Subject: A palm-sized camera quadcopter for our toy range

Hello,

We make parts and small assemblies for toy brands, and want a finished product of our own: a micro quadcopter with a camera, for older children and beginners flying indoors. We plan 100,000 a year. It is a cheap product, so cost weighs on every choice. Our toolroom will build and look after the tooling, so keep it simple. Assembly is by hand at benches, with small screwdrivers, soldering irons and simple jigs.

It goes into an existing gift box and must fit a space 85 mm square and 32 mm high, with the propellers on and free to turn. It may weigh 25 g at most, ready to fly. It should hover for five minutes on a charge while recording. At full throttle it must lift at least one and a half times its weight, so that a beginner can catch a drop. The pilot must be able to see from across a room which way it points.

The camera records 1280 x 720 video on a standard microSD card, which the user can take out. Charging is through a micro USB B socket from any 5 V port, in under two hours, and the motors must stay dead while the cable is in. It flies from our present 2.4 GHz handset, at up to 15 m.

Children will crash it. It should still fly after a fall of 1.5 m on to a hard floor. It is used in dry rooms only. It must meet the rules for electric toys (EN 62115), and the battery must not be reachable for removal without a tool.

Please send us a design with your reasons, and tell us plainly where it falls short.

Regards,
Product manager, toys

---

**What the brief comes down to**

Mass and battery energy decide most of this craft. I size thrust at the 25 g limit and flight time at the mass that the pieces add up to. The fall puts 0.023 kg x 9.81 x 1.5 m = 0.34 J into whichever corner lands first.

**Staying in the air**

1. *Four 31 mm propellers on a 43 mm square, straight on the motor shafts.* They sweep 43 + 31 = 74 mm, with 12 mm between discs.
   - Propellers of 38 mm would also fit the box, at 85 mm with their guard rings. For the same thrust, one of the same shape needs 38/31 = 1.23 times the torque. At this motor's peak of 0.5 mN m, a 25 g craft would then lift only about 1.4 times its weight.
   - Gears would cure that and save hover power, but they add a gear pair, a shaft and bearings at each corner. On a cheap toy I have left them out so far, but the hover time then misses the brief, so this choice stays open until you answer.

2. *Brushed coreless motors, 6 x 15 mm, 3.7 V.* Each needs one transistor and a diode, where a brushless motor needs a three-phase driver.
   - Hover at 18.4 g is estimated at 0.21 mN m and 31,000 rpm per rotor. At 25 g the torque is 0.21 x 25/18.4 = 0.29 mN m, against 0.3 rated. That is a thin margin on an estimate, and the drag of the guards' struts comes on top, so the motors' heat in a long hover must be measured.
   - Full power is 45,000 rpm, within the motor's peak of 0.5 mN m. Thrust goes with speed squared, so it is (45/31)² = 2.1 times 18.4 g, or 1.55 times 25 g.

3. *One lithium polymer cell, 0.15 Ah, 23 x 17 x 6.5 mm.* Full power draws 4 x 0.9 A for the motors and about 0.3 A for the electronics, 3.9 A in all. The cell is rated 30 x 0.15 = 4.5 A. Stalled motors would draw 3.1 A each, so the controller limits the sum and stops all four at a stall.

4. *A guard ring round each propeller.* Bare blades would save weight, but at 45,000 rpm they can cut a child's fingers or hurt an eye. The rings are 1 mm thick and 3 mm high, 1 mm outside the blade tips, and measure 78 mm over all. Three struts under the blades join each ring to a cap, which is cemented over the pod's top. The rings pass over the canopy, where the upper shell's mould could not form them without slides, so they have a mould of their own. The four guards weigh about 1.8 g and cost over a tenth of the hover time. The safety tests must judge what a finger can still reach.

**Getting a recorder, a charger and a cell into a small body**

5. *Two boards over the cell.* The boards come to about 480 and 415 mm². As one board of the same 18.8 mm width they would be some 48 mm long, against 28.7 mm for the flight board, and the shells would grow with it.

6. *The stack sets the body's height.* From the floor up:
   - 4.2 mm of ground clearance and a 0.9 mm belly
   - the 6.5 mm cell on a layer of its tape, 6.55 mm
   - 0.72 mm for the cell to swell into, about a tenth of its thickness
   - film and card socket, 1.73 mm
   - recorder board 0.8 mm, link connector 2.5 mm, flight board 0.8 mm

   That puts the top of the flight board at 18.2 mm, under the canopy.

7. *The cell carries no load.* Ribs and posts locate it with about 0.25 mm of play. A soft foam strip, squeezed by about a fifth, stops it rattling. A PET film keeps it off the card socket's steel cover.

8. *The camera looks out of the nose, 14 degrees down,* so that the picture takes in the ground ahead. Its ribbon loops down in front of the cell and up to the recorder.

**Openings on four sides, but no slides in the mould**

9. *Two ABS shells, injection moulded, with the arms built in.* A cross-shaped circuit board could be the frame. It would still need a cover and a cell tray, and a broken arm would scrap the electronics. Closed hollow arms also carry the motor leads.

10. *The seam does the work of slides.* Lens, USB socket, switch and card face four ways. In one shell, each would need a moving core. Instead the upper shell has notches open at the bottom, and three tongues of the lower shell close them. Each shell holds half of the lens hole. The vents open straight up, and the belly is closed. Both moulds are then two plates, which suits your toolroom. Walls are 0.9 mm, and the canopy's sides have 1.2 degrees of draft.

11. *Four screws and four clips.* The shells meet on four screw bosses at z = 7.9, with 0.1 mm of play along the seam, so the screws clamp on firm seats. The 1.4 x 4 screws pass 1.0 mm of lower shell and hold in 3.0 mm of boss. Out at the pods, where there is no room for a screw, a strap must spring 0.3 mm over a lug. Its legs are only about 2.5 mm long and 1 mm thick: as plain cantilevers they strain by 1.5 x 1.0 x 0.3/2.5² = 7%, too much for ABS. They must become longer or thinner, or the lug lower.

**Crashes land on the motors**

12. *Each motor is gripped at the top and caught at the bottom.* Six crush ribs at 5.9 mm grip the 6.0 mm can in its sleeve, and thrust pushes it against a 1.0 mm lip. Below, a post stands 0.15 mm under the end cap. It takes a hard landing, and also the push when a propeller is fitted. Three of the foot's four legs stand 0.12 mm off the can's lower rim and catch it in a side blow; the inner leg stands further back to let the leads past. The foot is open, so air reaches the can.

13. *Propellers are moulded in PA6, which bends before it breaks.* The hub's six flats are 0.75 mm across and grip the 0.8 mm shaft without glue. Neighbours turn opposite ways, so there are two moulds. Each runs in white for the nose and black for the tail, which shows the heading. A green lamp sits behind each eye of the canopy, and a red one behind a window in the rear wall.

**Leads and antenna**

- Eight 0.5 mm motor leads pass their cans in a groove 0.85 mm deep, then run through the arms. Forks in the upper arms hold them clear while the shells close. In the rear arms, a slit beside the screw boss does the work of the second fork.
- Two 1.0 mm leads and a thin thermistor lead join the cell to the flight board.
- The antenna is a wire of about 30 mm under the plastic canopy, roughly a quarter wave at 2.4 GHz.

**Making**

- Shells: ABS, one injection mould each.
- Guards: ABS, one injection mould, 400,000 pieces a year.
- Propellers: PA6, two injection moulds, 400,000 pieces a year.
- Boards: 0.8 mm FR4, etched, placed and reflowed.
- Pad and film: die cut from foam and PET.
- Bought: motors, cell with protection circuit, camera, connectors, switch, lamps, processor, card and screws.

**Assembly, with the upper shell on its back**

1. Cement the guards to the pods in a jig that points their struts the right way, and let them set before the shell is laid on its back. The nest must bear on the guards' caps, not on the rings, or the push of the motors bends the struts. Push in the motors and press their leads into the forks.
2. Screw down the flight board and solder the motor leads.
3. Plug on the recorder board with film, pad and camera, and screw it down. Fix the camera in the nose with a spot of hot melt.
4. Solder the cell's leads and stick the cell to its pad in a jig.
5. Close the lower shell until the clips catch, and drive the four screws.
6. Turn it over, press on the propellers and insert the card.

For service, propellers pull off and the card pushes out. The cell is soldered in, so changing it is a bench job.

**Check against the brief**

- 85 x 85 x 32 mm: met, 78 x 78 x 27.4 mm with the guards on and propellers turning, and at most 29.4 mm high with a thicker cell.
- 25 g: to be tested. The budget is 18.4 g, but the pieces add up to about 23 g: 13.2 g bought, the rest shells, guards, boards, propellers and wire. A 0.2 Ah cell makes that 23 + 1.4 = 24.4 g. The small chips, the solder and the taller shell walls are not drawn, and only 0.6 g is left for them.
- Five minutes' hover: missed at 23 g. At 18.4 g, 0.85 x 0.555 Wh / 5.5 W gives 5.1 minutes. At 23 g the power rises to about 7.7 W, which leaves 3.7. A 0.2 Ah cell, about 1.4 g heavier and 2 mm thicker, must go in, but at 24.4 g and 8.4 W it gives 0.85 x 0.74 Wh / 8.4 W, or 4.5 minutes, and at the full 25 g and 8.7 W only 4.3. These times count the guards' weight, but not the drag of their struts in the stream of air, which will take a little more. Is that enough for you, or are gears worth their price? Whether they fit within the 25 g must still be worked out.
- Lift of 1.5 times weight: to be tested. The estimate at 3.7 V is about 1.7 at 23 g and 1.6 at 24.4 g, but it falls as the cell runs down, and the guards' struts stand in the stream of air. A 4% loss of speed takes the 1.6 under 1.5, so the lift must be worked out at the voltage that a nearly empty cell holds at full throttle. If it falls short there, the motors need a faster winding.
- Visible heading: to be tested. The nose propellers are white, but they blur in flight, and the green lamps can't be seen from behind, so the tail has its red one.
- 1280 x 720 on microSD: to be tested. The camera gives that format, but steady recording to the card is still to be shown.
- Micro USB charging under two hours: to be tested. At 0.15 A the 0.2 Ah cell takes 1.3 hours plus the taper.
- Motors dead on the cable: to be tested. The cable is to hold the main transistor off, but that circuit is only described so far.
- Handset at 15 m: to be tested. No radio chip is chosen or drawn yet, and I need your handset's protocol to pick one.
- Fall of 1.5 m: to be tested, above all on the guards, whose struts are only 1 mm wide.
- Battery behind a tool: met, by four cross-head screws.
- EN 62115: to be tested. Besides the blades, watch the cell. Windows in the belly would let its heat out, but a thin object could reach the pouch through them and set it on fire, so the belly is closed. The card slot still leaves such a way in: its sill, at z = 11.7, is 0.7 mm under the card socket and level with the cell's top, so it must rise to the socket. How warm the cell then gets has to be measured.
- Simple tooling: met for the shells, two plates and no slides each. The guards are not there yet. At each strut's end a nick 0.4 mm high reaches nearly 0.2 mm under the ring and would catch in the mould, so it must be filled, and the post beside it must taper the other way. Then two plates will do for them too.
- Bench assembly: met if the boards come populated, with one nest and two jigs, but the camera also needs a hot-melt gun, and the guards need solvent cement and a bench with an extractor.
- Cost: not costed.

The model below still has the small cell, and that holds up its release: the shells must be redrawn for one that is 2 mm thicker, once you have chosen between the lost minutes and gears. The card slot's sill and the clips must be put right in the same redrawing. The guards' nicks and posts must be put right before their mould is cut.

design.py (build123d, millimetres) builds the pieces and their assembly, and ends with product, the parts list, where each made piece names the folder of its shop programs. Its other words: bodies: what moves as one, the first standing still; joins: how the copies of a body hold; joints: a tree, each at 0 in the pose drawn; holds_by: the pair that keeps a setting, or hand, or load; flexible: thin and springy; stops: copies that meet at the end of a range; cables: drawn only; order: each copy with the way it comes from, and how far; show: about six seconds of the product at work; yearly: how many are made in a year; spec: the ratings, loads, sizes and flows of such a product; drives: what moves each axis; balances: it walks, flies, swims or balances. Part 1 of 2:

FILE: design.py
import math
from functools import cache
from itertools import accumulate

from build123d import *


# ---- Layout: the nose points to -x, the craft's left side is -y
MOTOR_PITCH = 43.0
ARM_REACH = MOTOR_PITCH / math.sqrt(2)
ARMS = {"front left": 225, "front right": 135, "rear right": 45, "rear left": 315}
HANDS = {"front left": -1, "front right": 1, "rear right": -1, "rear left": 1}  # 1 turns anticlockwise, seen from above
BLADE_ANGLES = {"front left": 67, "front right": 73, "rear right": 15, "rear left": 115}
WALL = 0.9
DRAFT = 1.2
SKIRT_Z = 3.0  # the upper skins start here, and are cut off at the seam
PLAY = 0.1  # along the seam, round the tongues, and at the stops for boards and camera
SPARE = 0.15  # left at catches and back stops, so that the shells seat on their bosses alone

# ---- Seam between the shells: level round the body, climbing along the arms, level again at pods and nose
SEAM_Z, POD_SEAM_Z, NOSE_SEAM_Z = 7.2, 14.5, 12.7
SEAM_CLIMB = [(13.5, SEAM_Z), (20.5, 9.5), (26.0, POD_SEAM_Z)]  # distance from the middle, z
NOSE_RAMP = (-15.6, -19.8)  # x where it starts and ends
GATE_X, GATE_POCKET = -4.9, (2.1, 0.3)  # length and depth of a relief in the lower rim, for the mark of the upper shell's gate

# ---- Canopy rows: x, half width, crown height, crown radius, shoulder rounding
CANOPY = [
    (-22.6, 1.6, 15.7, 2.4, 1.0),
    (-22.1, 3.1, 16.2, 3.4, 1.5),
    (-21.3, 4.6, 16.7, 4.7, 1.7),
    (-20.2, 6.3, 17.3, 6.4, 1.7),
    (-18.8, 7.9, 18.1, 7.9, 1.9),
    (-17.1, 9.3, 19.0, 9.1, 2.0),
    (-15.2, 10.2, 19.85, 10.0, 2.0),
    (-12.5, 10.75, 20.9, 10.9, 1.8),
    (-9.0, 11.0, 21.85, 11.9, 1.5),
    (-4.5, 11.05, 22.65, 13.0, 1.4),
    (0.0, 11.05, 23.05, 14.0, 1.4),
    (4.5, 11.05, 23.15, 15.0, 1.4),
    (8.5, 10.95, 23.05, 15.7, 1.4),
    (11.8, 10.65, 22.85, 15.8, 1.3),
    (14.0, 10.1, 22.67, 15.4, 1.2),
    (15.4, 9.0, 22.52, 14.8, 1.1),
    (16.3, 7.75, 22.42, 14.3, 0.9),
    (17.1, 7.0, 22.32, 13.8, 0.8),
    (18.3, 6.35, 22.15, 12.9, 0.7),
    (19.8, 5.45, 21.9, 11.5, 0.7),
    (21.2, 4.3, 21.6, 9.8, 0.7),
    (22.3, 3.0, 21.28, 8.0, 0.7),
    (23.0, 1.85, 20.98, 6.5, 0.6),
    (23.4, 0.8, 20.68, 5.0, 0.4),
]
REAR_X, TAIL_Z = 16.7, 19.8
ROOM_ROWS, SKIN_ROWS, ROOM_END = (-20.2, 22.3), (-21.3, 22.3), 21.5  # the rows that are hollowed, and where the hollow ends
VENT_XS, VENT_YS, VENT_RAKE, VENT_WIDTH = (-7.0, -3.6, -0.2), (5.5, 8.55), 1.15, 0.8
BROW = [(-16.2, 5.2, 6.9, 16.95), (-14.7, 4.8, 7.3, 18.6), (-13.3, 4.4, 8.0, 19.5), (-11.8, 4.2, 8.6, 20.0),  # x, inner y, outer y, ridge z
        (-9.6, 4.4, 8.0, 20.35), (-7.0, 5.0, 6.8, 20.25)]
EYE = [(-14.1, 6.55), (-11.9, 6.6), (-11.9, 8.7), (-12.7, 8.25)]
HOOD_ROOM, HOOD_Z = [(-13.1, 4.4), (-13.1, 6.8), (-11.4, 7.0), (-10.3, 6.3), (-10.3, 4.4)], 18.95  # the hollow for the lamp behind each eye
DIMPLE_AT, DIMPLE_TILT, DIMPLE_LENGTH, DIMPLE_R = (17.7, 4.3, 21.2), (-19, 8.5), 2.6, 0.6

# ---- Belly: half of its plan (x, y), with how far the chin draws in under each point, and over what height
BELLY_Z, BILGE = 4.2, (1.4, 2.9)
FLOOR_Z = BELLY_Z + WALL
BELLY = [
    (REAR_X, 0.0, 0, 2.9), (REAR_X, 3.5, 0, 2.9), (16.55, 6.8, 0, 2.9), (15.4, 9.0, 0, 2.9), (14.0, 10.1, 0, 2.9),
    (11.8, 10.65, 0, 2.9), (8.5, 10.95, 0, 2.9), (4.5, 11.05, 0, 2.9), (0.0, 11.05, 0, 2.9), (-4.5, 11.05, 0, 2.9),
    (-9.0, 11.0, 0, 2.9), (-12.5, 10.75, 0, 3.2), (-15.2, 10.2, 0.1, 3.8), (-17.1, 9.3, 0.35, 5.0), (-18.8, 7.85, 0.9, 7.1),
    (-20.2, 6.2, 1.6, 8.4), (-21.3, 4.5, 2.2, 8.4), (-22.1, 2.4, 2.7, 8.4), (-22.3, 0.0, 2.85, 8.4),
]
BELLY_LEVELS = [0, 0.2, 0.6, 1.2, 2.0, 3.0, 4.1, 5.3, 6.6, 8.0, 9.5]

# ---- Tongues of the lower shell: middle x, half width at the seam, half width at the top, top z, side
SIDE_Y = 11.05
TONGUES = [(0.0, 5.7, 5.15, 14.7, -1), (0.5, 4.0, 3.5, 15.7, 1)]
TONGUE_CORNER = 0.9
REAR_TONGUE = (8.05, 7.5, 13.6)  # half width at the seam and at the top, top z
CARD_SLOT = (-5.2, 11.7)  # left end, sill z
LAMP_WINDOW = (1.7, 16.1)  # width, top z
SWITCH_SLOT = (4.1, 17.6)  # length, top z

# ---- Arm rows: distance from the middle, half width, underside, top
ARM = [(11.0, 3.2, 4.7, 13.3), (14.0, 3.15, 4.8, 13.0), (17.0, 3.05, 5.5, 13.0), (19.5, 2.95, 6.6, 13.6),
       (22.0, 2.85, 7.5, 15.0), (24.0, 2.8, 7.8, 16.5), (26.0, 2.8, 7.4, 17.9), (28.0, 2.8, 7.0, 18.3)]
ARM_BLEND, POD_BLEND = 1.0, 0.6
KEEPERS, KEEPER_SLOT = [(24.0, 13.0), (17.0, 9.3)], 0.95  # forks that pinch a motor's two leads: distance from the middle, lower edge

# ---- Pods, clips and feet, in a frame whose +x points outward along the arm
POD_TOP_Z, POD_TOP_R, HUB_HOLE_D = 21.6, 4.0, 3.6
PIP_AT, PIP_D, PIP_DEPTH = 2.7, 0.9, 0.25  # the dimple in each pod's top, on the side of the arm
COLLAR_R, COLLAR_Z, COLLAR_SLANT = 4.7, 17.8, 15
CUP_Z, CUP_SLANT, CUP_R = 9.1, 35, 4.3
POD_ROOM_R, SLEEVE_Z, SLEEVE_D, CRUSH_D, CRUSH_LENGTH, LIP = 3.5, 16.0, 6.2, 5.9, 4.0, 1.0
STRAP_RS, STRAP_ZS, STRAP_WIDTH, STRAP_WINDOW = (4.8, 5.8), (12.4, 16.7), 6.2, 3.0
STRAP_ROOT_Z, LEG_ANGLES = 15.9, (17, 44)  # the collar is open behind each leg up to here, so that the legs spring
CATCH_Z, LUG_R, LUG_WIDTH = 13.5, 5.1, 2.7
LEAD_IN = 20  # degrees, on the lug and inside the strap's bar
FOOT = [(0.4, 0), (1.85, 0.42), (3.05, 1.75), (4.0, 5.5)]  # radius and z along the ribs' outer curve
FOOT_TOP = (4.35, 13.0)
FOOT_ROOM = [(0.4, 0.92), (1.45, 1.35), (2.22, 2.4), (3.12, 5.6)]
FOOT_ROOM_TOP = (3.65, 18.0)
FOOT_RIB, POST_D = 2.1, 1.5
LEAD_WAY_AT, LEAD_WAY_R = 2.5, 1.35  # 0.85 deep beside the can

# ---- Screws
SCREWS = [(-15.7, -6.5), (-15.7, 6.5), (11.65, 12.2), (11.65, -12.2)]
SCREW_D, SCREW_LENGTH, HEAD_D, HEAD_HEIGHT = 1.4, 4.0, 2.4, 0.8  # thread and length
SEAT_Z, BOSS_Z, BOSS_D, PILOT_D, COUNTERBORE_D, SOCKET_D = 6.9, 7.9, 3.1, 1.1, 2.7, 5.1
PILOT_TOPS, WEB_ANGLE, WEB_WIDTH = (15.7, 15.7, 11.9, 11.9), 130, BOSS_D - 0.3
BOARD_SCREW_LENGTH, BOARD_BOSS_D, SCREW_HOLE = 3.5, 3.0, 1.6

# ---- Motors, 6 x 15 coreless: the bright can hangs down into the foot, just over a post
MOTOR_D, MOTOR_LENGTH, SHAFT_D, SHAFT_OUT, CAP_OUT = 6.0, 15.0, 0.8, 5.0, 0.2
MOTOR_Z = POD_TOP_Z - LIP - MOTOR_LENGTH
CAN_WALL, CAP_HEIGHT, STEM_D, BUSH_D, BUSH_LENGTH, STEM_Z, NECK = 0.3, 1.9, 2.0, 1.5, 1.2, 3.4, 0.4
TERMINAL_AT, TERMINAL_D, TERMINAL_PIN = 1.4, 1.1, 0.5
MAGNET_D, MAGNET_LENGTH, COIL_DS = 4.2, 10.5, (4.5, 5.1)

# ---- Propellers. Blade rows: radius, leading edge (y, z), trailing edge (y, z), thickness
HUB_Z, HUB_HEIGHT, HUB_D, CAP_D, CAP_ZS, HUB_VENT = 21.4, 6.0, 2.7, 2.9, (1.95, 4.9), 0.6
HUB_BORE = 0.75  # across six flats, which the shaft crushes into the corners
HUB_DEPTH = MOTOR_Z + MOTOR_LENGTH + SHAFT_OUT - HUB_Z  # the shaft's end stops on a step, before the hub meets the bush
BLADES = 3
BLADE = [(0.6, 0.45, 4.05, -0.75, 2.75, 0.85), (1.6, 0.55, 4.05, -1.15, 2.4, 0.85), (3.0, 0.85, 3.9, -1.55, 1.9, 0.8), (5.5, 1.4, 3.55, -1.95, 1.45, 0.72),
         (8.5, 1.95, 2.95, -2.05, 1.3, 0.66), (11.5, 2.1, 2.45, -1.75, 1.2, 0.62), (13.6, 1.85, 2.1, -1.3, 1.25, 0.6),
         (14.8, 1.35, 1.87, -0.7, 1.4, 0.56), (15.3, 0.9, 1.76, -0.25, 1.53, 0.5), (15.5, 0.55, 1.7, 0.1, 1.61, 0.44)]
BLADE_EDGE = 0.4
CAMBER = 0.04
ROOT_RIB, ROOT_RIB_WIDTH = (1.0, 0.9, 0.68, 0.26), 0.6  # its height over the cambered line at the first blade rows

# ---- Guards, in the pods' frame, with z = 0 on the pods' tops
GUARD_RS, GUARD_ZS = (16.5, 17.5), (0.6, 3.6)  # the ring; at the tail it passes 0.5 above the canopy
GUARD_CAP, GUARD_HOLE_R, GUARD_GAP = (4.7, -1.9, 0.4), 2.1, 0.05  # the cap's radius, foot and top; the gap is for cement
STRUT_ANGLES, STRUT_WIDTH, STRUT_TOP = (0, 105, 255), 1.0, 0.2  # clear of the canopy and of a USB plug, and 0.6 under the blades

# ---- Camera
LENS_X, LENS_TILT, LENS_D = -21.4, 14, 3.5
CAMERA_BACK, CAMERA_SIZE, CAMERA_DEPTH = 5.0, 5.6, 2.3
RIBBON_WIDTH, RIBBON_THICK, LOOP_X, LOOP_Z, LOOP_R = 6.6, 0.12, -11.45, 7.4, 1.65

# ---- Boards, by the height of their undersides, and half of each outline
BOARD_THICK, STACK = 0.8, 2.5  # the link's plug and socket keep the boards so far apart
FLIGHT_Z = 17.4
RECORDER_Z = FLIGHT_Z - STACK - BOARD_THICK
FLIGHT_OUTLINE = [(-13.45, 5.1), (-11.25, 7.3), (-10.0, 6.1), (-8.2, 6.1), (-7.3, 7.0), (-7.3, 8.1), (-4.4, 9.4), (5.0, 9.4), (12.2, 9.05), (15.2, 5.2)]
RECORDER_OUTLINE = [(-9.5, 5.6), (-10.9, 6.4), (-10.9, 9.6), (-7.3, 9.6), (-7.3, 7.3), (-3.0, 7.3), (-2.0, 8.15), (14.75, 8.15), (15.55, 7.2)]
FLIGHT_SCREWS = [(-0.3, 3.2), (12.7, -5.4)]  # the first lies beside the switch, and holds the board against a levered plug
RECORDER_SCREWS = [(-9.1, -7.8), (-9.1, 7.8)]
FLIGHT_POST, POST_TIP_D, SEAT_XS = (-10.8, 0.0), 1.8, (4.6, 8.2)
RIB, RIB_X = 1.0, 0.5
USB_Y, USB_SHELL = -7.0, (7.4, 2.35)
USB_BACK, USB_FACE, USB_FLARE = 1.55, 3.45, 4.0  # from the middle of its lands
SWITCH_Y, SWITCH_BODY, SWITCH_TRAVEL, KNOB_LENGTH = 7.2, (6.7, 2.6, 1.4), 1.5, 2.5
SWITCH_FACE = 1.6  # from the middle of its lands
CARD_SOCKET_AT, CARD_SOCKET = (7.7, 0.1), (15.95, 13.85, 1.68)  # the card stands 0.8 out of the rear wall, which is the push that frees it
CARD, CARD_OFFSET, CARD_DROP, CARD_NOTCH_X = (15.0, 11.0, 0.8), (2.2, 0.42), 0.55, 0.4
RIBBON_SOCKET_X, RIBBON_SOCKET = -6.9, (3.2, 7.8, 1.0)
PROCESSOR_AT, PROCESSOR = (1.2, -1.0), (7.0, 7.0, 0.95)
LINK_AT, LINK_SOCKET, LINK_PLUG = (12.4, 0.0), (2.9, 6.6, 2.45), (1.85, 5.5, 1.15)
LAMP_AT, LAMP_TURN, LAMP = (-11.85, 5.5), 45, (1.6, 0.6, 0.6)  # the right one; it looks so many degrees aside from the nose
TAIL_LAMP_AT = (14.55, 0.0)  # on the recorder board, behind the window in the rear wall
FILM, FILM_X = (16.0, 14.6, 0.05), 7.2  # between the card socket's steel cover and the cell
DIE_CORNER = 1.0

# ---- Cell of size 651723. It has a tenth of its thickness to swell into under the card socket
CELL, CELL_CORNER, CELL_FRONT, CELL_PLAY = (23.0, 17.0, 6.5), 1.5, -9.6, 0.25
TAPE_NOSE, TAPE_LENGTH, TAPE_THICK = 1.0, 6.9, 0.05
PAD, PAD_X = (3.5, 12.0, 3.0), -2.8  # a soft strip, squeezed by a fifth ahead of the card socket, keeps it from rattling
CELL_POST_Y, CELL_POST_D, REAR_STOP_Y = 6.9, 1.9, 6.3

# ---- Where the leads are soldered on the flight board
MOTOR_PADS = {"front left": [(-6.4, -6.9), (-5.1, -7.7)], "front right": [(-6.4, 6.9), (-5.1, 7.7)],
              "rear right": [(11.6, 7.8), (10.1, 7.8)], "rear left": [(11.6, -7.8), (10.1, -7.8)]}
CELL_PADS = [(-11.2, 3.5), (-11.2, -3.5)]
THERMISTOR_PAD = (-9.9, -4.9)
ANTENNA_PAD = (13.9, 4.4)
LEAD_D, CELL_LEAD_D = 0.5, 1.0

LOW = (Align.CENTER, Align.CENTER, Align.MIN)
HIGH = (Align.CENTER, Align.CENTER, Align.MAX)
ARM_PLACES = [Rot(0, 0, angle) for angle in ARMS.values()]
POD_PLACES = [place * Pos(ARM_REACH, 0, 0) for place in ARM_PLACES]
BOARD_BOSSES = [(x, y, level + BOARD_THICK) for screws, level in ((FLIGHT_SCREWS, FLIGHT_Z), (RECORDER_SCREWS, RECORDER_Z)) for x, y in screws]
LENS_PLANE = Plane((LENS_X, 0, NOSE_SEAM_Z), x_dir=(0, -1, 0), z_dir=(-math.cos(math.radians(LENS_TILT)), 0, -math.sin(math.radians(LENS_TILT))))


def lean(height, degrees=DRAFT):
    return height * math.tan(math.radians(degrees))


def slope(rows, k, column):
    before, after = rows[max(k - 1, 0)], rows[min(k + 1, len(rows) - 1)]
    return (after[column] - before[column]) / (after[0] - before[0])


def slanted(height, degrees):
    """A plane through the pod's axis at that height, rising outward by that angle."""
    return Plane((0, 0, height)).rotated((0, -degrees, 0))


def whole(half):
    """An outline from its right half."""
    return [p for p in half if p[1]] + [(x, -y) for x, y in half[::-1] if y]


# ================================================================ Skins

def canopy_section(x, half, crown, radius, rounding, base):
    """Drafted walls, a rounded shoulder and a parabolic crown."""
    wall = lambda z: half - lean(z - SEAM_Z)
    dome = lambda y: crown - y * y / (2 * radius)
    corner_z = dome(wall(dome(half)))
    corner_y = wall(corner_z)
    edge_y = corner_y - rounding / math.hypot(1, corner_y / radius)
    knee_z = dome(edge_y) - (corner_y - edge_y) * edge_y / radius
    foot_z = corner_z - rounding
    side = [(wall(base), base), (wall(foot_z), foot_z), (wall(knee_z), knee_z), (edge_y, dome(edge_y))]
    right, left = [(x, y, z) for y, z in side], [(x, -y, z) for y, z in side]
    return Wire([Edge.make_line(*right[:2]), Edge.make_bezier(*right[1:]),
                 Edge.make_bezier(right[3], (x, 0, 2 * crown - dome(edge_y)), left[3]),
                 Edge.make_bezier(*left[:0:-1]), Edge.make_line(left[1], left[0]), Edge.make_line(left[0], right[0])])


@cache
def canopy(inset=0.0, ends=(-99, 99)):
    """The canopy's skin, or a body that lies so far within it."""
    return Solid.make_loft([
        canopy_section(x, half - inset * math.hypot(1, slope(CANOPY, k, 1)), crown - inset * math.hypot(1, slope(CANOPY, k, 2)),
                       radius - inset, rounding * (1 - inset / 2), SKIRT_Z - inset)
        for k, (x, half, crown, radius, rounding) in enumerate(CANOPY) if ends[0] <= x <= ends[1]])


@cache
def belly(inset=0.0):
    """The belly's skin, or a body so far within it, through level outlines that draw in along the bilge."""
    plan = [Vector(x, y) for x, y, _, _ in BELLY]
    ring = [Vector(plan[1].X, -plan[1].Y), *plan, Vector(plan[-2].X, -plan[-2].Y)]
    chords = [0.0, *accumulate((b - a).length for a, b in zip(plan, plan[1:]))]
    sections = []
    for level in BELLY_LEVELS:
        points = []
        for before, after, (x, y, chin, height) in zip(ring, ring[2:], BELLY):
            inward = Vector(before.Y - after.Y, after.X - before.X).normalized()
            bilge = (BILGE[0] - 0.7 * inset) * (1 - min(level / (BILGE[1] - 0.7 * inset), 1)) ** 3
            under = height - level - inset
            points.append(Vector(x, y, BELLY_Z + inset + level) + inward * (inset * (1 + chin / 15) + bilge + chin * under / height + lean(under, 1.5)))
        sections.append(Wire([Edge.make_spline([(p.X, side * p.Y, p.Z) for p in points], [(0, side, 0), (0, -side, 0)], parameters=chords, scale=False) for side in (1, -1)]))
    return Solid.make_loft(sections)


@cache
def arm(side, inset=0.0):
    """An arm along +x: its arched top (side 1) or its keel (side -1), with drafted flanks that run on past the seam."""
    (r0, z0), _, (r1, z1) = SEAM_CLIMB
    sections, column = [], 3 if side > 0 else 2
    for k, row in enumerate(ARM):
        x, half = row[0], row[1] - inset
        seam = z0 + (z1 - z0) * min(max((x - r0) / (r1 - r0), 0), 1) ** 2
        crest = row[column] - side * inset * math.hypot(1, slope(ARM, k, column))
        base = SKIRT_Z - inset if side > 0 else POD_SEAM_Z + 2 + inset
        depth = min(abs(crest - seam) + 0.3, 4.2 - inset)
        heights = [base] + [crest - side * depth * share for share in (1.3, 0.75, 0.28)]
        poles = [(half - lean(side * (z - seam), 1.5), z) for z in heights] + [(half * 0.42, crest)]
        poles = [(x, y, z) for y, z in poles] + [(x, -y, z) for y, z in poles[::-1]]
        arch = Edge.make_bspline(poles, [0, 0, 0, *range(8), 7, 7, 7], 3)
        sections.append(Wire([arch, Edge.make_line(poles[-1], poles[0])]))
    return Solid.make_loft(sections)


@cache
def brow(side):
    """The hood over an eye: a ridge that fades aft into the canopy."""
    sections = []
    for x, inner, outer, ridge in BROW:
        crest = 6.2
        poles = [(inner - 1.2, ridge - 0.9), (inner, ridge - 0.1), (crest - 0.3, ridge), (crest + 0.7, ridge), (outer + 0.3, ridge - 1.15 * (outer - crest)), (outer + 0.6, ridge - 4.2)]
        poles = [(x, side * y, z) for y, z in poles]
        keel = (x, side * (inner - 1.2), ridge - 4.2)
        sections.append(Wire([Edge.make_bspline(poles, [0, 0, 0, 1, 2, 3, 4, 4, 4], 2), Edge.make_line(poles[-1], keel), Edge.make_line(keel, poles[0])]))
    with BuildPart() as part:
        add(Solid.make_loft(sections))
        with BuildSketch(Plane.XY.offset(14)), Locations((EYE[1][0] - 0.5, side * (EYE[1][1] + 2.3))):
            Rectangle(5, 4, align=(Align.MAX, Align.CENTER))
        extrude(amount=8, taper=-2, mode=Mode.SUBTRACT)
    return part.part


@cache
def under_seam(lift=0.0, reach=45.0, floor=-2.0):
    """All that lies under the seam between the shells."""
    with BuildPart() as part:
        with BuildSketch(Plane.XZ):
            with BuildLine():
                climb = ThreePointArc(*[(r, z + lift) for r, z in SEAM_CLIMB])
                Polyline(climb @ 1, (reach, POD_SEAM_Z + lift), (reach, floor), (0, floor), (0, SEAM_Z + lift), climb @ 0)
            make_face()
        revolve(axis=Axis.Z)
        with BuildSketch(Plane.XZ):
            Polygon((NOSE_RAMP[0], SEAM_Z + lift), (NOSE_RAMP[1], NOSE_SEAM_Z + lift), (-26, NOSE_SEAM_Z + lift), (-26, SEAM_Z - 1), (NOSE_RAMP[0], SEAM_Z - 1), align=None)
        extrude(amount=10.6, both=True)
    return part.part


@cache
def lens_cut():
    """The flat on the nose and the lens hole, half of them in each shell."""
    with BuildPart() as part:
        with Locations(LENS_PLANE):
            Cylinder(7, 3, align=LOW)
            Cylinder(LENS_D / 2, 4.4)
    return part.part


# ================================================================ Upper shell

@cache
def upper_limb():
    """An arm's top with the motor sleeve and its slanted collar, still solid."""
    with BuildPart() as collar:
        with Locations((0, 0, SKIRT_Z)):
            Cone(COLLAR_R + lean(POD_SEAM_Z - SKIRT_Z), COLLAR_R - lean(POD_TOP_Z - POD_SEAM_Z), POD_TOP_Z - SKIRT_Z, align=LOW)
        split(bisect_by=slanted(COLLAR_Z, -COLLAR_SLANT), keep=Keep.BOTTOM)
        fillet(collar.faces().sort_by(Axis.Z)[-1].edges(), 0.3)
    with BuildPart() as pod:
        with Locations((0, 0, POD_SEAM_Z)):
            Cone(POD_TOP_R + lean(POD_TOP_Z - POD_SEAM_Z, 1.5), POD_TOP_R, POD_TOP_Z - POD_SEAM_Z, align=LOW)
        fillet(pod.edges().sort_by(Axis.Z)[-1], 0.6)
        add(collar)
    with BuildPart() as limb:
        add(arm(1))
        with Locations((ARM_REACH, 0, 0)):
            add(pod)
        fillet(limb.edges(Select.NEW).sort_by(SortBy.LENGTH)[-1], POD_BLEND)
    return limb.part


@cache
def motor_room():
    """The sleeve's bore with six crush ribs, under a lip round the hub's hole."""
    lip_z = POD_TOP_Z - LIP
    with BuildPart() as room:
        with BuildSketch(Plane.XZ):
            Polygon((0, POD_SEAM_Z - 1), (POD_ROOM_R + 0.05, POD_SEAM_Z - 1), (POD_ROOM_R, SLEEVE_Z - 0.5), (SLEEVE_D / 2 + lean(lip_z - SLEEVE_Z), SLEEVE_Z), (SLEEVE_D / 2, lip_z),
                    (HUB_HOLE_D / 2 + 0.04, lip_z), (HUB_HOLE_D / 2 - 0.04, POD_TOP_Z + 1), (0, POD_TOP_Z + 1), align=None)
        revolve(axis=Axis.Z)
        with Locations((0, 0, lip_z - CRUSH_LENGTH)), PolarLocations(CRUSH_D / 2 + 0.5, 6, 30):
            Cylinder(0.5, CRUSH_LENGTH, align=LOW, mode=Mode.SUBTRACT)
            Cone(0.2, 0.5, 0.5, align=HIGH, mode=Mode.SUBTRACT)
    return room.part


@cache
def behind_legs(more=0.0):
    """Two openings in a pod's collar, one behind each leg of its strap."""
    (start, end), radius, top = LEG_ANGLES, STRAP_RS[0] + more, STRAP_ROOT_Z + more
    with BuildPart() as part:
        with BuildSketch(Plane.XZ.rotated((0, 0, start - 10 * more))) as bore:
            Polygon((3.0, POD_SEAM_Z - 0.3), (radius, POD_SEAM_Z - 0.3), (radius, top), (3.0, top), align=None)
            chamfer(bore.vertices().group_by(Axis.Y)[-1].sort_by(Axis.X)[-1], 0.3)
        revolve(axis=Axis.Z, revolution_arc=end - start + 20 * more)
        mirror(about=Plane.XZ)
    return part.part


@cache
def keeper(reach, edge):
    """A fork across an arm's hollow. The leads are drawn taut up the can and pressed into it before the lower shell comes."""
    with BuildPart() as part:
        with BuildSketch(Plane.XY.offset(edge)), Locations((reach, 0)):
            Rectangle(RIB, 7)
        extrude(amount=5, taper=-0.8)
        with BuildSketch(Plane.YZ.offset(reach)):
            half = KEEPER_SLOT / 2
            Polygon(*[(y, edge + z) for z, y in whole([(-0.1, half + 0.5), (0.6, half + 0.02), (5.1, half - 0.06)])], align=None)
        extrude(amount=1, both=True, mode=Mode.SUBTRACT)
        add(arm(1, WALL / 2), mode=Mode.INTERSECT)
    return part.part


def strap_window(below=0.0):
    half = STRAP_WINDOW / 2
    with BuildSketch() as window:
        Polygon(*[(side * (half + lean(up, 3)), CATCH_Z + up) for side, up in ((-1, -below), (1, -below), (1, 6), (-1, 6))], align=None)
    return window.sketch


@cache
def strap():
    """The U-shaped clip on the outer side of a pod; its bar springs 0.3 outward over the lug."""
    (inner, outer), (bottom, top) = STRAP_RS, STRAP_ZS
    crest = CATCH_Z - 0.15
    with BuildPart() as part:
        with BuildSketch(Plane.XZ.rotated((0, 0, -60))):
            Polygon((inner + lean(crest - bottom, LEAD_IN), bottom), (outer - 0.08, bottom), (outer, bottom + 0.5), (outer, POD_SEAM_Z), (outer - 0.06, top - 0.6), (outer - 0.45, top - 0.1),
                    (COLLAR_R - 0.5, top), (COLLAR_R - 0.5, STRAP_ROOT_Z), (inner - 0.3, STRAP_ROOT_Z), (inner, STRAP_ROOT_Z - 0.3), (inner, crest), align=None)
        revolve(axis=Axis.Z, revolution_arc=120)
        with BuildSketch(Plane.YZ) as outline:
            with Locations((0, bottom - 0.1)):
                Rectangle(STRAP_WIDTH, 6, align=(Align.CENTER, Align.MIN))
            fillet(outline.vertices().group_by(Axis.Y)[0], 1.1)
            add(strap_window(), mode=Mode.SUBTRACT)
        extrude(amount=outer + 1, mode=Mode.INTERSECT)
    return part.part


def tongue_outline(middle, base, top, height, more=0.0, foot=SEAM_Z):
    """A tongue seen from the side, with its top corners rounded."""
    half = [(base + more + (top - base) * (z - SEAM_Z) / (height - SEAM_Z), z) for z in (foot, height + more)]
    with BuildSketch() as outline:
        Polygon(*[(middle + x, z) for x, z in half], *[(middle - x, z) for x, z in half[::-1]], align=None)
        fillet(outline.vertices().group_by(Axis.Y)[-1], TONGUE_CORNER + more)
    return outline.sketch


def usb_outline(more=0.0):
    """The outside of the micro USB B shell, with its narrow side up against the board at 0."""
    half, height = USB_SHELL[0] / 2 + more, USB_SHELL[1] + more
    return [(half, -height), (half, -0.95 + more / 2), (half - 0.95 - more / 2, more), (-half + 0.95 + more / 2, more), (-half, -0.95 + more / 2), (-half, -height)]


@cache
def notches(more=0.0, reach=12.4):
    """The openings in the upper shell for the three tongues, the socket, the switch's knob and the rear lamp."""
    with BuildPart() as part:
        for middle, base, top, height, side in TONGUES:
            with BuildSketch(Plane.XZ.offset(-side * 9.3)):
                add(tongue_outline(middle, base, top, height, PLAY + more, SKIRT_Z + 1))
                if side < 0:
                    Polygon(*[(x, FLIGHT_Z + z - 0.5 * (z < -2)) for x, z in usb_outline(0.3 + more)], align=None)
                else:
                    with Locations((middle, SWITCH_SLOT[1] + more)):
                        Rectangle(SWITCH_SLOT[0] + 2 * more, 3, align=(Align.CENTER, Align.MAX))
            extrude(amount=reach - 9.3, dir=(0, side, 0))
        base, top, height = REAR_TONGUE
        with BuildSketch(Plane.YZ.offset(REAR_X - 2.2)):
            wide, high = PLAY + more, height + PLAY + more
            Polygon((base + wide + 0.3, SKIRT_Z + 1), (top + wide, high), (-top - wide, high), (-base - wide - 0.3, SKIRT_Z + 1), align=None)
            with Locations((0, LAMP_WINDOW[1] + more)):
                Rectangle(LAMP_WINDOW[0] + 2 * more, 4, align=(Align.CENTER, Align.MAX))
        extrude(amount=3)
    return part.part


@cache
def board_rooms(more=0.0):
    """Reliefs in the walls for the flight board's edge and the card socket's mouth, and the hollow under each hood."""
    with BuildPart() as part:
        with BuildSketch(Plane.XY.offset(FLIGHT_Z + BOARD_THICK + PLAY + more)):
            Polygon(*whole(FLIGHT_OUTLINE), align=None)
            offset(amount=PLAY + more, kind=Kind.INTERSECTION)
        extrude(amount=3, dir=(0, 0, -1), taper=-0.8)
        with BuildSketch(Plane.XY.offset(RECORDER_Z + PLAY + more)), Locations((CARD_SOCKET_AT[0] + 0.15, CARD_SOCKET_AT[1])):
            Rectangle(CARD_SOCKET[0] + 2 * (PLAY + more), CARD_SOCKET[1] + 2 * (PLAY + more))
        extrude(amount=1, dir=(0, 0, -1), taper=-2)
        for side in (-1, 1):
            with BuildSketch(Plane.XY.offset(HOOD_Z + more)):
                Polygon(*[(x, side * y) for x, y in HOOD_ROOM][::side], align=None)
                offset(amount=0.01 + more, kind=Kind.INTERSECTION)
            extrude(amount=1.8, dir=(0, 0, -1), taper=-2)
    return part.part


@cache
def upper_fittings():
    """The front screws' bosses with their webs, the boards' bosses and seats, and the ribs and the stop that bear on the camera."""
    flight_top, recorder_top = FLIGHT_Z + BOARD_THICK, RECORDER_Z + BOARD_THICK
    with BuildPart() as part:
        with BuildSketch(Plane.XY.offset(BOSS_Z + 0.7)):
            with Locations(*[Location((x, y), math.copysign(WEB_ANGLE, y)) for x, y in SCREWS[:2]]):
                Rectangle(3.6, WEB_WIDTH, align=(Align.MIN, Align.CENTER))
        extrude(amount=11, taper=-0.8)
        add(under_seam(2 * PLAY), mode=Mode.SUBTRACT)
        with Locations(*[(x, y, BOSS_Z) for x, y in SCREWS[:2]]):
            Cone(BOSS_D / 2, BOSS_D / 2 + lean(14, 0.8), 14, align=LOW)
        with Locations(*BOARD_BOSSES):
            Cone(BOARD_BOSS_D / 2, BOARD_BOSS_D / 2 + lean(6, 0.8), 6, align=LOW)
        with Locations((*FLIGHT_POST, flight_top)):
            Cone(POST_TIP_D / 2, POST_TIP_D / 2 + lean(4), 4, align=LOW)
        with BuildSketch(Plane.XY.offset(flight_top)):
            with Locations(*[(x, side * 9.7) for x in SEAT_XS for side in (-1, 1)]):
                Rectangle(RIB, 2.3)
        extrude(amount=4, taper=-DRAFT)
        with BuildSketch(Plane.XY.offset(recorder_top)):
            with Locations((REAR_X - 1.3, -7.85), (REAR_X - 1.3, 7.85)):
                Rectangle(2.0, 2.2)
        extrude(amount=8, taper=-0.8)
        # webs tie the recorder's bosses to the side walls
        with BuildSketch(Plane.XY.offset(recorder_top + 0.3)):
            with Locations(*[(x, y + math.copysign(2.0, y)) for x, y in RECORDER_SCREWS]):
                Rectangle(BOARD_BOSS_D - 1.0, 2.4)
        extrude(amount=5, taper=-0.8)
        with BuildSketch(Plane.XY.offset(NOSE_SEAM_Z + 0.5)):
            with Locations(*[(LENS_X + 2.6, side * (CAMERA_SIZE / 2 + 0.1 + RIB / 2)) for side in (-1, 1)]):
                Rectangle(4.0, RIB)
        extrude(amount=7, taper=-0.8)
        # the stop behind the camera
        low, high = [LENS_PLANE.from_local_coords((0, y, -CAMERA_BACK - RIBBON_THICK - PLAY)) for y in (0.6, 6.5)]
        steps = [(low.X, low.Z), (low.X + RIB, low.Z), (low.X + RIB + 0.15, high.Z), (high.X, high.Z)]
        add(Solid.make_loft([Wire.make_polygon([(x, way * (RIB / 2 - 0.05 + lean(z - low.Z, 0.8)), z) for x, z in steps]) for way in (-1, 1)], ruled=True))
        add(canopy(WALL / 2, SKIN_ROWS), mode=Mode.INTERSECT)
    return part.part


@cache
def make_upper_shell():
    with BuildPart() as room:
        add(canopy(WALL, ROOM_ROWS))
        split(bisect_by=Plane.YZ.offset(ROOM_END), keep=Keep.BOTTOM)
        with BuildSketch(Plane.XZ):
            Polygon((REAR_X - WALL + 0.1, 0), (REAR_X + 0.3, 0), (REAR_X + 0.3, TAIL_Z - 0.5), (REAR_X + 0.06, TAIL_Z - 0.05), (REAR_X + 0.12, 23), (REAR_X - WALL - 0.13, 23), align=None)
        extrude(amount=12, both=True, mode=Mode.SUBTRACT)
        with Locations(*ARM_PLACES):
            add(arm(1, WALL))
    with BuildPart() as rear_bosses:
        # a web joins each boss to its arm's near wall, and the leads pass on the other side
        with BuildSketch(Plane.XY.offset(BOSS_Z + SPARE)), Locations(Location(SCREWS[2], ARMS["rear right"] + 90)):
            Rectangle(BOSS_D, WEB_WIDTH, align=(Align.MIN, Align.CENTER))
        extrude(amount=5, taper=-0.8)
        add(under_seam(2 * PLAY), mode=Mode.SUBTRACT)
        with Locations((*SCREWS[2], BOSS_Z)):
            Cone(BOSS_D / 2, BOSS_D / 2 + lean(6, 0.8), 6, align=LOW)
        add(ARM_PLACES[2] * arm(1, WALL / 2), mode=Mode.INTERSECT)
        mirror(about=Plane.XZ)
    with BuildPart() as shell:
        add(canopy())
        with Locations(*ARM_PLACES):
            add(upper_limb())
        fillet([e for e in shell.edges(Select.NEW) if e.length > 20], ARM_BLEND)
        add([brow(-1), brow(1)])
        add(under_seam(), mode=Mode.SUBTRACT)
        # the tail overhangs the rear wall
        with BuildSketch(Plane.XZ):
            Polygon((REAR_X - 0.13, SKIRT_Z), (26, SKIRT_Z), (26, TAIL_Z - 0.05), (REAR_X + 0.06, TAIL_Z - 0.05), align=None)
        extrude(amount=8.5, both=True, mode=Mode.SUBTRACT)
        add(room, mode=Mode.SUBTRACT)
        with BuildPart(mode=Mode.SUBTRACT):
            with Locations(*POD_PLACES):
                add(motor_room())
            add(notches())
        add(board_rooms(), mode=Mode.SUBTRACT)
        with Locations(*POD_PLACES):
            add(behind_legs(), mode=Mode.SUBTRACT)
        add([upper_fittings(), rear_bosses.part, *[place * strap() for place in POD_PLACES]])
        add([place * keeper(*KEEPERS[0]) for place in ARM_PLACES] + [place * keeper(*KEEPERS[1]) for place in ARM_PLACES[:2]])
        with BuildPart(mode=Mode.SUBTRACT):
            add(lens_cut())
            for (x, y), top in zip(SCREWS, PILOT_TOPS):
                with Locations((x, y, BOSS_Z - 0.1)):
                    Cone(PILOT_D / 2 + 0.02, PILOT_D / 2 + 0.02 - lean(top - BOSS_Z, 0.7), top - BOSS_Z, align=LOW)
            depth = BOARD_SCREW_LENGTH - BOARD_THICK + 0.25
            with Locations(*BOARD_BOSSES):
                Cone(PILOT_D / 2 + 0.02, PILOT_D / 2 + 0.02 - lean(depth, 0.7), depth, align=LOW)
            with Locations(*POD_PLACES), Locations((-PIP_AT, 0, POD_TOP_Z - PIP_DEPTH)):
                Cone(PIP_D / 2 - PIP_DEPTH / 2, PIP_D / 2 + PIP_DEPTH / 2, 2 * PIP_DEPTH, align=LOW)
            # vents and eyes
            with BuildSketch(Plane.XY.offset(15.7)) as openings:
                Polygon(*EYE, align=None)
                fillet(openings.vertices(), 0.2)
                for x in VENT_XS:
                    SlotCenterPoint((x + VENT_RAKE / 2, sum(VENT_YS) / 2), (x, VENT_YS[0]), VENT_WIDTH)
                mirror(about=Plane.XZ)
            extrude(amount=8, dir=(0, 0, 1))
            # teardrop dimples on the tail
            for side in (-1, 1):
                x, y, z = DIMPLE_AT
                with BuildSketch(Plane((x, side * y, z)).rotated((side * DIMPLE_TILT[0], DIMPLE_TILT[1], 0))):
                    with BuildLine():
                        bow = ThreePointArc((0.15, DIMPLE_R), (-DIMPLE_R, 0), (0.15, -DIMPLE_R))
                        Polyline(bow @ 1, (DIMPLE_LENGTH, -0.1 - side * 0.2), (DIMPLE_LENGTH, 0.1 - side * 0.2), bow @ 0)
                    make_face()
                extrude(amount=0.8, taper=-25)
    return shell.part


# ================================================================ Lower shell

def bullet(curve, top, more=0.0):
    """A round-nosed body along three tangent arcs from its flat tip, and on straight to the top."""
    curve = [(r + more, z - more) for r, z in curve]
    with BuildPart() as part:
        with BuildSketch(Plane.XZ):
            with BuildLine():
                toe = TangentArc(*curve[:2], tangent=(1, 0.08))
                heel = TangentArc(*curve[1:3], tangent=toe % 1)
                TangentArc(*curve[2:], tangent=heel % 1)
                Polyline(curve[-1], (top[0] + more, top[1]), (0, top[1]), (0, curve[0][1]), curve[0])
            make_face()
        revolve(axis=Axis.Z)
    return part.part


def foot_room(more=0.0):
    """The room for the motor's lower end, with a groove on the inner side in which the leads pass its can."""
    with BuildPart() as part:
        with BuildSketch(Plane.XZ.shift_origin((-LEAD_WAY_AT, 0, 0))):
            radius = LEAD_WAY_R + more
            Polygon((0, 4.0), (radius - 1.0, 4.0), (radius, 5.3), (radius + 0.55, FOOT_ROOM_TOP[1]), (0, FOOT_ROOM_TOP[1]), align=None)
        revolve(axis=Axis((-LEAD_WAY_AT, 0, 0), (0, 0, 1)))
        add(bullet(FOOT_ROOM, FOOT_ROOM_TOP, more))
    return part.part


@cache
def cage():
    """A foot, still solid: two crossed ribs that become U-shaped round the motor's lower end."""
    with BuildPart() as part:
        add(bullet(FOOT, FOOT_TOP))
        with BuildSketch(Plane.XY.offset(-1)):
            Rectangle(12, FOOT_RIB - 0.15)
            Rectangle(FOOT_RIB - 0.15, 12)
        extrude(amount=15, taper=-0.6, mode=Mode.INTERSECT)
        # the inner rib is thickened round the leads' way
        with BuildSketch(Plane.XZ):
            Polygon((-3.2, 3.8), (-4.6, 4.5), (-4.8, 7.9), (-3.2, 7.9), align=None)
        extrude(amount=FOOT_RIB / 2 - 0.08, both=True)
    return part.part


@cache
def lug():
    """The catch over a strap's bar, curved like it."""
    land, top = CATCH_Z + SPARE + 0.1, POD_SEAM_Z + 0.1
    half_angle = math.degrees(math.asin(LUG_WIDTH / 2 / LUG_R))
    with BuildPart() as part:
        with BuildSketch(Plane.XZ.rotated((0, 0, -half_angle))):
            Polygon((4.2, CATCH_Z + SPARE), (LUG_R, CATCH_Z + SPARE), (LUG_R, land), (LUG_R - lean(top - land, LEAD_IN), top), (4.2, top), align=None)
        revolve(axis=Axis.Z, revolution_arc=2 * half_angle)
    return part.part


@cache
def lower_limb():
    """An arm's keel with the slanted cup, its lug and the foot."""
    top = POD_SEAM_Z + 2
    with BuildPart() as cup:
        with BuildSketch(Plane.XZ):
            with BuildLine():
                flank = ThreePointArc((COLLAR_R + 0.05, top), (COLLAR_R - 0.14, 10.5), (CUP_R - 0.1, BELLY_Z))
                Polyline(flank @ 1, (0, BELLY_Z), (0, top), flank @ 0)
            make_face()
        revolve(axis=Axis.Z)
        split(bisect_by=slanted(CUP_Z, CUP_SLANT), keep=Keep.TOP)
    with BuildPart() as limb:
        add(arm(-1))
        with Locations((ARM_REACH, 0, 0)):
            add(cup)
        fillet([e for e in limb.edges(Select.NEW) if e.length > 3 and e.bounding_box().min.Z < POD_SEAM_Z], POD_BLEND)
        with Locations((ARM_REACH, 0, 0)):
            add(cage())
            add(foot_room(), mode=Mode.SUBTRACT)
        # the post that backs up the motor in a hard landing, or when its propeller is pressed on
        with Locations((ARM_REACH, 0, 0.5)):
            Cone(POST_D / 2 + 0.06, POST_D / 2, MOTOR_Z - CAP_OUT - SPARE - 0.5, align=LOW)
        with Locations((ARM_REACH, 0, 0)):
            add(lug())
    return limb.part


@cache
def tongues():
    """The three tongues that close the upper shell's notches. The ribs on the side ones lead the cell in, and the left one backs up the USB socket."""
    root, foot = SEAM_Z - 0.2, FLOOR_Z - 0.2
    with BuildPart() as part:
        for middle, base, top, height, side in TONGUES:
            with BuildPart(mode=Mode.ADD):
                with BuildSketch(Plane.YZ):
                    face = SIDE_Y - 0.06
                    corners = [(face - 1.35, foot), (face - 1.0, foot), (face - 0.45, root - 0.7), (face, root), (face - lean(10), root + 10), (face - 1.2, root + 10)]
                    Polygon(*[(side * y, z) for y, z in corners], align=None)
                extrude(amount=7, both=True)
                with BuildSketch(Plane.XZ):
                    add(tongue_outline(middle, base, top, height, foot=foot))
                extrude(amount=13, both=True, mode=Mode.INTERSECT)
            guide = CELL[1] / 2 + CELL_PLAY
            rest = FLIGHT_Z - USB_SHELL[1] - SPARE if side < 0 else RECORDER_Z - 0.5
            steps = [(guide - 0.05, FLOOR_Z - 0.3), (guide + 0.05, 10.5), (9.5, rest), (10.3, rest), (10.3, 6.2), (9.6, FLOOR_Z - 0.3)]
            sections = [Wire.make_polygon([(RIB_X + way * (RIB / 2 + lean(RECORDER_Z - z, 0.6)), side * y, z) for y, z in steps]) for way in (-1, 1)]
            add(Solid.make_loft(sections, ruled=True))
        base, top, height = REAR_TONGUE
        for z, half, outer, inner in ((foot, base + 0.1, REAR_X - 0.9, REAR_X - 1.33), (root, base + 0.03, REAR_X - 0.08, REAR_X - 1.28), (height, top, REAR_X - 0.15, REAR_X - 1.17)):
            with BuildSketch(Plane.XY.offset(z)):
                Polygon(*whole([(outer, 6.3), (outer - 0.2, 7.0), (outer - 0.2 - 0.6 * (half - 7), half), (inner - 0.2 - 0.5 * (half - 7), half), (inner, 6.3)]), align=None)
        loft(ruled=True)
        with Locations((REAR_X, CARD_SLOT[0], CARD_SLOT[1])):
            Box(5, 14, 3, align=(Align.CENTER, Align.MIN, Align.MIN), mode=Mode.SUBTRACT)
        # room for the card socket's mouth
        with BuildSketch(Plane.XY.offset(RECORDER_Z - CARD_SOCKET[2] - SPARE)), Locations((CARD_SOCKET_AT[0] + 0.15, CARD_SOCKET_AT[1])):
            Rectangle(CARD_SOCKET[0] + 2 * PLAY, CARD_SOCKET[1] + 4 * PLAY)
        extrude(amount=2, taper=-2, mode=Mode.SUBTRACT)
    return part.part


@cache
def lower_fittings():
    """The front screws' bosses, the camera's cradle and the tapered stops at both ends of the cell, of which the rear pair backs up the card socket's corners."""
    with BuildPart() as part:
        with Locations(*[(x, y, BELLY_Z) for x, y in SCREWS[:2]]):
            Cone(SOCKET_D / 2 + 0.1, SOCKET_D / 2, BOSS_Z + 0.5 - BELLY_Z, align=LOW)
        shoulder = FLOOR_Z + CELL[2] - CELL_CORNER
        with Locations(*[(CELL_FRONT - CELL_PLAY - CELL_POST_D / 2, side * CELL_POST_Y, shoulder) for side in (-1, 1)]):
            Cone(CELL_POST_D / 2 + lean(shoulder - BELLY_Z, 0.7), CELL_POST_D / 2, shoulder - BELLY_Z, align=HIGH)
            Cone(CELL_POST_D / 2, 0.4, 1.5, align=LOW)
        stop, ledge = CELL_FRONT + TAPE_NOSE + CELL[0] + CELL_PLAY, RECORDER_Z - CARD_SOCKET[2] - SPARE
        steps = [(stop - 0.1, BELLY_Z), (stop, shoulder), (stop + 0.6, ledge), (REAR_X - 0.8, ledge), (REAR_X - 0.75, BELLY_Z)]
        for side in (-1, 1):
            add(Solid.make_loft([Wire.make_polygon([(x, side * REAR_STOP_Y + way * (RIB / 2 + lean(ledge - z, 0.6)), z) for x, z in steps]) for way in (-1, 1)], ruled=True))
        front, back = [LENS_PLANE.from_local_coords((0, -CAMERA_SIZE / 2 - 0.05, z)) for z in (-WALL / 2, 0.3 - CAMERA_BACK)]
        steps = [(front.X, front.Z), (back.X, back.Z), (back.X + 0.1, BELLY_Z), (front.X + lean(front.Z - BELLY_Z, LENS_TILT), BELLY_Z)]
        for side in (-1, 1):
            add(Solid.make_loft([Wire.make_polygon([(x, side * 1.8 + way * (RIB / 2 + lean(back.Z - z, 0.6)), z) for x, z in steps]) for way in (-1, 1)], ruled=True))
        add(belly(WALL / 2), mode=Mode.INTERSECT)
    return part.part


@cache
def rear_seats():
    """The seam runs under the rear screws' seats, so these stand up from it into the upper arms' hollows."""
    with BuildPart() as part:
        with BuildSketch(Plane.XY.offset(BOSS_Z)):
            with Locations(SCREWS[2]):
                Circle(SOCKET_D / 2 - 0.2)
            Rectangle(60, BOSS_D + 0.9, rotation=ARMS["rear right"], mode=Mode.INTERSECT)
        extrude(amount=SEAT_Z + 0.1 - BOSS_Z, taper=-2)
        mirror(about=Plane.XZ)
    return part.part


def gate_pocket(more=0.0):
    length, depth = GATE_POCKET
    with BuildPart() as part:
        with BuildSketch(Plane.XY.offset(SEAM_Z - PLAY - depth - more)), Locations((GATE_X, SIDE_Y - WALL / 2)):
            Rectangle(length + 2 * more, 2 * (WALL + more))
        extrude(amount=1, taper=-20)
    return part.part

@cache
def make_lower_shell():
    with BuildPart() as room:
        add(belly(WALL))
        split(bisect_by=LENS_PLANE.offset(-WALL), keep=Keep.BOTTOM)
        with Locations(*ARM_PLACES):
            add(arm(-1, WALL))
    with BuildPart() as rear_bosses:
        with Locations((*SCREWS[2], BELLY_Z)):
            Cone(SOCKET_D / 2 + 0.1, SOCKET_D / 2, BOSS_Z + 0.5 - BELLY_Z, align=LOW)
        add(ARM_PLACES[2] * arm(-1, WALL / 2), mode=Mode.INTERSECT)
        mirror(about=Plane.XZ)
    with BuildPart() as shell:
        add(belly())
        with Locations(*ARM_PLACES):
            add(lower_limb())
        fillet([e for e in shell.edges(Select.NEW) if e.length > 20], ARM_BLEND)
        add(room, mode=Mode.SUBTRACT)
        add(rear_bosses)
        add(under_seam(-PLAY), mode=Mode.INTERSECT)
        add(gate_pocket(), mode=Mode.SUBTRACT)
        add([tongues(), lower_fittings(), rear_seats()])
        with BuildPart(mode=Mode.SUBTRACT):
            add(lens_cut())
            # counterbores, and sockets for the upper shell's bosses
            with Locations(*SCREWS):
                with Locations((0, 0, SEAT_Z)):
                    Cylinder(COUNTERBORE_D / 2, 4, align=HIGH)
                    Cylinder(SCREW_HOLE / 2, 2)
                with Locations((0, 0, BOSS_Z)):
                    Cone(BOSS_D / 2 + 0.12, BOSS_D / 2 + 0.22, 3, align=LOW)
    return shell.part


# ================================================================ Propellers

def blade_line(row, hand, share, lift=0.0):
    """A pole of the blade's cambered line, at that share of the chord from the leading edge."""
    radius, lead_y, lead_z, trail_y, trail_z, _ = row
    return Vector(radius, hand * (lead_y + (trail_y - lead_y) * share), lead_z + (trail_z - lead_z) * share + lift)


@cache
def blade(hand):
    sections = []
    for row in BLADE:
        camber, edge = 2 * CAMBER * (row[1] - row[3]), BLADE_EDGE / 2
        top, bottom = ([blade_line(row, hand, 0, way * edge), blade_line(row, hand, 0.5, camber + way * (row[5] - edge)), blade_line(row, hand, 1, way * edge)] for way in (1, -1))
        sections.append(Wire([Edge.make_bezier(*top), Edge.make_line(top[2], bottom[2]), Edge.make_bezier(*bottom[::-1]), Edge.make_line(bottom[0], top[0])]))
    return Solid.make_loft(sections)


@cache
def root_rib(hand):
    """The short rib on a blade's root, which fades outward."""
    sections = []
    for row, height in zip(BLADE, ROOT_RIB):
        chord = row[1] - row[3]
        middle, half = (row[1] + 0.1) / chord, ROOT_RIB_WIDTH / 2 / chord
        feet = [blade_line(row, hand, middle + way * half, CAMBER * chord) for way in (-1, 1)]
        top = blade_line(row, hand, middle, CAMBER * chord + height)
        sections.append(Wire.make_polygon([*feet, top - Vector(0, hand * 0.15, 0.1), top + Vector(0, hand * 0.15, 0)]))
    return Solid.make_loft(sections, ruled=True)


def propeller(hand):
    with BuildPart() as part:
        with BuildSketch(Plane.XZ):
            with BuildLine():
                dome = TangentArc((CAP_D / 2, CAP_ZS[1]), (0.65, HUB_HEIGHT), tangent=(-0.03, 1))
                Polyline(dome @ 1, (0, HUB_HEIGHT), (0, 0), (HUB_D / 2, 0), (CAP_D / 2, CAP_ZS[0]), dome @ 0)
            make_face()
        revolve(axis=Axis.Z)
        with PolarLocations(0, BLADES):
            add(blade(hand))
            add(root_rib(hand))
        with BuildSketch():
            RegularPolygon(HUB_BORE / 2, 6, major_radius=False)
        extrude(amount=HUB_DEPTH - 0.02, mode=Mode.SUBTRACT)
        Cylinder(HUB_VENT / 2, HUB_HEIGHT, align=LOW, mode=Mode.SUBTRACT)
        Cone(HUB_BORE / 2 + 0.2, HUB_VENT / 2 + 0.05, 0.4, align=LOW, mode=Mode.SUBTRACT)
    return part.part


def make_propeller_cw():
    return propeller(-1)


def make_propeller_ccw():
    return propeller(1)


def make_propeller_guard():
    """A ring round the blade tips, on three struts from a cap that is cemented over the pod's top."""
    (inner, outer), (bottom, top) = GUARD_RS, GUARD_ZS
    radius, foot, crown = GUARD_CAP
    bore, draft = POD_TOP_R + GUARD_GAP, lean(top - bottom)
    with BuildPart() as part:
        add(turned((inner, bottom), (outer, bottom), (outer - draft, top), (inner + draft, top)))
        add(turned((GUARD_HOLE_R, 0), (bore, 0), (bore + lean(-foot, 1.5), foot), (radius, foot), (radius - lean(crown - foot), crown), (GUARD_HOLE_R + 0.02, crown)))
        # the struts, and the posts that lift the ring off their ends
        for start, end, width, height in ((radius - 0.3, outer - 0.5, STRUT_WIDTH, STRUT_TOP), (inner + 0.15, outer - 0.2, 1.6, bottom + 0.4)):
            with BuildSketch(Plane.XY.offset(foot)):
                with Locations(*[Rot(0, 0, angle) * Pos(start, 0, 0) for angle in STRUT_ANGLES]):
                    Rectangle(end - start, width, align=(Align.MIN, Align.CENTER))
            extrude(amount=height - foot, taper=1)
    return part.part


# ================================================================ Boards, pad and film

def board(outline, screws):
    with BuildPart() as part:
        with BuildSketch() as plan:
            Polygon(*whole(outline), align=None)
            fillet(plan.vertices(), 0.6)
            with Locations(*screws):
                Circle(SCREW_HOLE / 2, mode=Mode.SUBTRACT)
        extrude(amount=BOARD_THICK, dir=(0, 0, 1))
    return part.part


def make_flight_board():
    return board(FLIGHT_OUTLINE, FLIGHT_SCREWS)


def make_recorder_board():
    return board(RECORDER_OUTLINE, RECORDER_SCREWS)


def die_cut(length, width, thickness):
    with BuildPart() as part:
        with BuildSketch():
            RectangleRounded(length, width, DIE_CORNER)
        extrude(amount=thickness)
    return part.part


def make_cell_pad():
    return die_cut(*PAD)


def make_insulating_film():
    return die_cut(*FILM)


# ================================================================ Bought parts

def turned(*profile):
    with BuildPart() as part:
        with BuildSketch(Plane.XZ):
            Polygon(*profile, align=None)
        revolve(axis=Axis.Z)
    return part.part


def make_motor_can():
    """The drawn can with the stem that carries magnet and bushes; its rim is notched where it is crimped on to the end cap."""
    outer, inner, top = MOTOR_D / 2, MOTOR_D / 2 - CAN_WALL, MOTOR_LENGTH
    with BuildPart() as part:
        add(turned((inner, 0), (outer, 0), (outer, top - 0.3), (outer - 0.3, top), (STEM_D / 2, top), (STEM_D / 2, top + NECK), (BUSH_D / 2, top + NECK),
                   (BUSH_D / 2, STEM_Z), (STEM_D / 2, STEM_Z), (STEM_D / 2, top - CAN_WALL), (inner, top - CAN_WALL)))
        with PolarLocations(outer, 4, 45):
            Box(1.0, 0.7, 1.1, mode=Mode.SUBTRACT)
    return part.part


def make_motor_magnet():
    return turned((STEM_D / 2, 0), (MAGNET_D / 2, 0), (MAGNET_D / 2, MAGNET_LENGTH), (STEM_D / 2, MAGNET_LENGTH))


def make_motor_bush():
    bore = SHAFT_D / 2 + 0.015
    return turned((bore, 0), (BUSH_D / 2, 0), (BUSH_D / 2, BUSH_LENGTH), (bore, BUSH_LENGTH))


def make_motor_end_cap():
    """The plug in the can's mouth, with the thrust face and two brushes."""
    inner = MOTOR_D / 2 - CAN_WALL
    with BuildPart() as part:
        add(turned((0, -CAP_OUT), (inner, -CAP_OUT), (inner, CAP_HEIGHT), (inner - 0.6, CAP_HEIGHT), (inner - 0.6, 0.7), (0, 0.7)))
        with Locations((-0.9, 0.67, 1.5), (0.9, -0.67, 1.5)):
            Box(2.6, 0.1, 0.5)
        with Locations((TERMINAL_AT, -TERMINAL_AT), (TERMINAL_AT, TERMINAL_AT)):
            Cylinder(TERMINAL_PIN / 2, 1.4, mode=Mode.SUBTRACT)
    return part.part


def make_motor_terminal():
    head, pin = TERMINAL_D / 2, TERMINAL_PIN / 2
    return turned((0, -0.3), (head - 0.25, -0.3), (head, -0.1), (head, 0), (pin, 0), (pin, 0.9), (0, 0.9))


def make_motor_rotor():
    shaft, tip = SHAFT_D / 2, MOTOR_LENGTH + SHAFT_OUT
    (bore, coil), coil_top = [d / 2 for d in COIL_DS], STEM_Z + MAGNET_LENGTH + 0.3
    return turned((0, 0.73), (shaft, 0.73), (shaft, 1.1), (0.6, 1.1), (0.6, 2.3), (coil, 2.3), (coil, coil_top), (bore, coil_top), (bore, 2.9), (0.65, 2.9),
                  (0.65, STEM_Z - 0.05), (shaft, STEM_Z - 0.05), (shaft, tip - 0.15), (shaft - 0.12, tip), (0, tip))


def screw(length):
    with BuildPart() as part:
        Cylinder(HEAD_D / 2, HEAD_HEIGHT, align=LOW)
        fillet(part.edges().sort_by(Axis.Z)[-1], 0.4)
        Cylinder(SCREW_D / 2, length, align=HIGH)
        chamfer(part.edges().sort_by(Axis.Z)[0], 0.3)
        with BuildSketch(Plane.XY.offset(HEAD_HEIGHT)):
            Rectangle(1.6, 0.42)
            Rectangle(0.42, 1.6)
        extrude(amount=-0.65, taper=8, mode=Mode.SUBTRACT)
    return part.part


def make_screw():
    return screw(SCREW_LENGTH)


def make_board_screw():
    return screw(BOARD_SCREW_LENGTH)


def make_usb_shell():
    """Micro USB B receptacle, mouth 6.9 x 1.85, toward -y; it hangs under the board at z = 0, and its solder legs are left off"""
    with BuildPart() as part:
        with BuildSketch(Plane.XZ.offset(-USB_BACK)) as body:
            Polygon(*usb_outline(), align=None)
            fillet(body.vertices(), 0.4)
        extrude(amount=USB_BACK + USB_FACE, dir=(0, -1, 0))
        with BuildSketch(Plane.XZ.offset(USB_FLARE)) as flare:
            Polygon(*usb_outline(0.24), align=None)
            fillet(flare.vertices(), 0.55)
        extrude(amount=USB_FLARE - USB_FACE, dir=(0, 1, 0))
        with BuildSketch(Plane.XZ) as bore:
            Polygon(*usb_outline(-0.25), align=None)
            fillet(bore.vertices(), 0.2)
        extrude(amount=USB_FLARE + 1, both=True, mode=Mode.SUBTRACT)
    return part.part
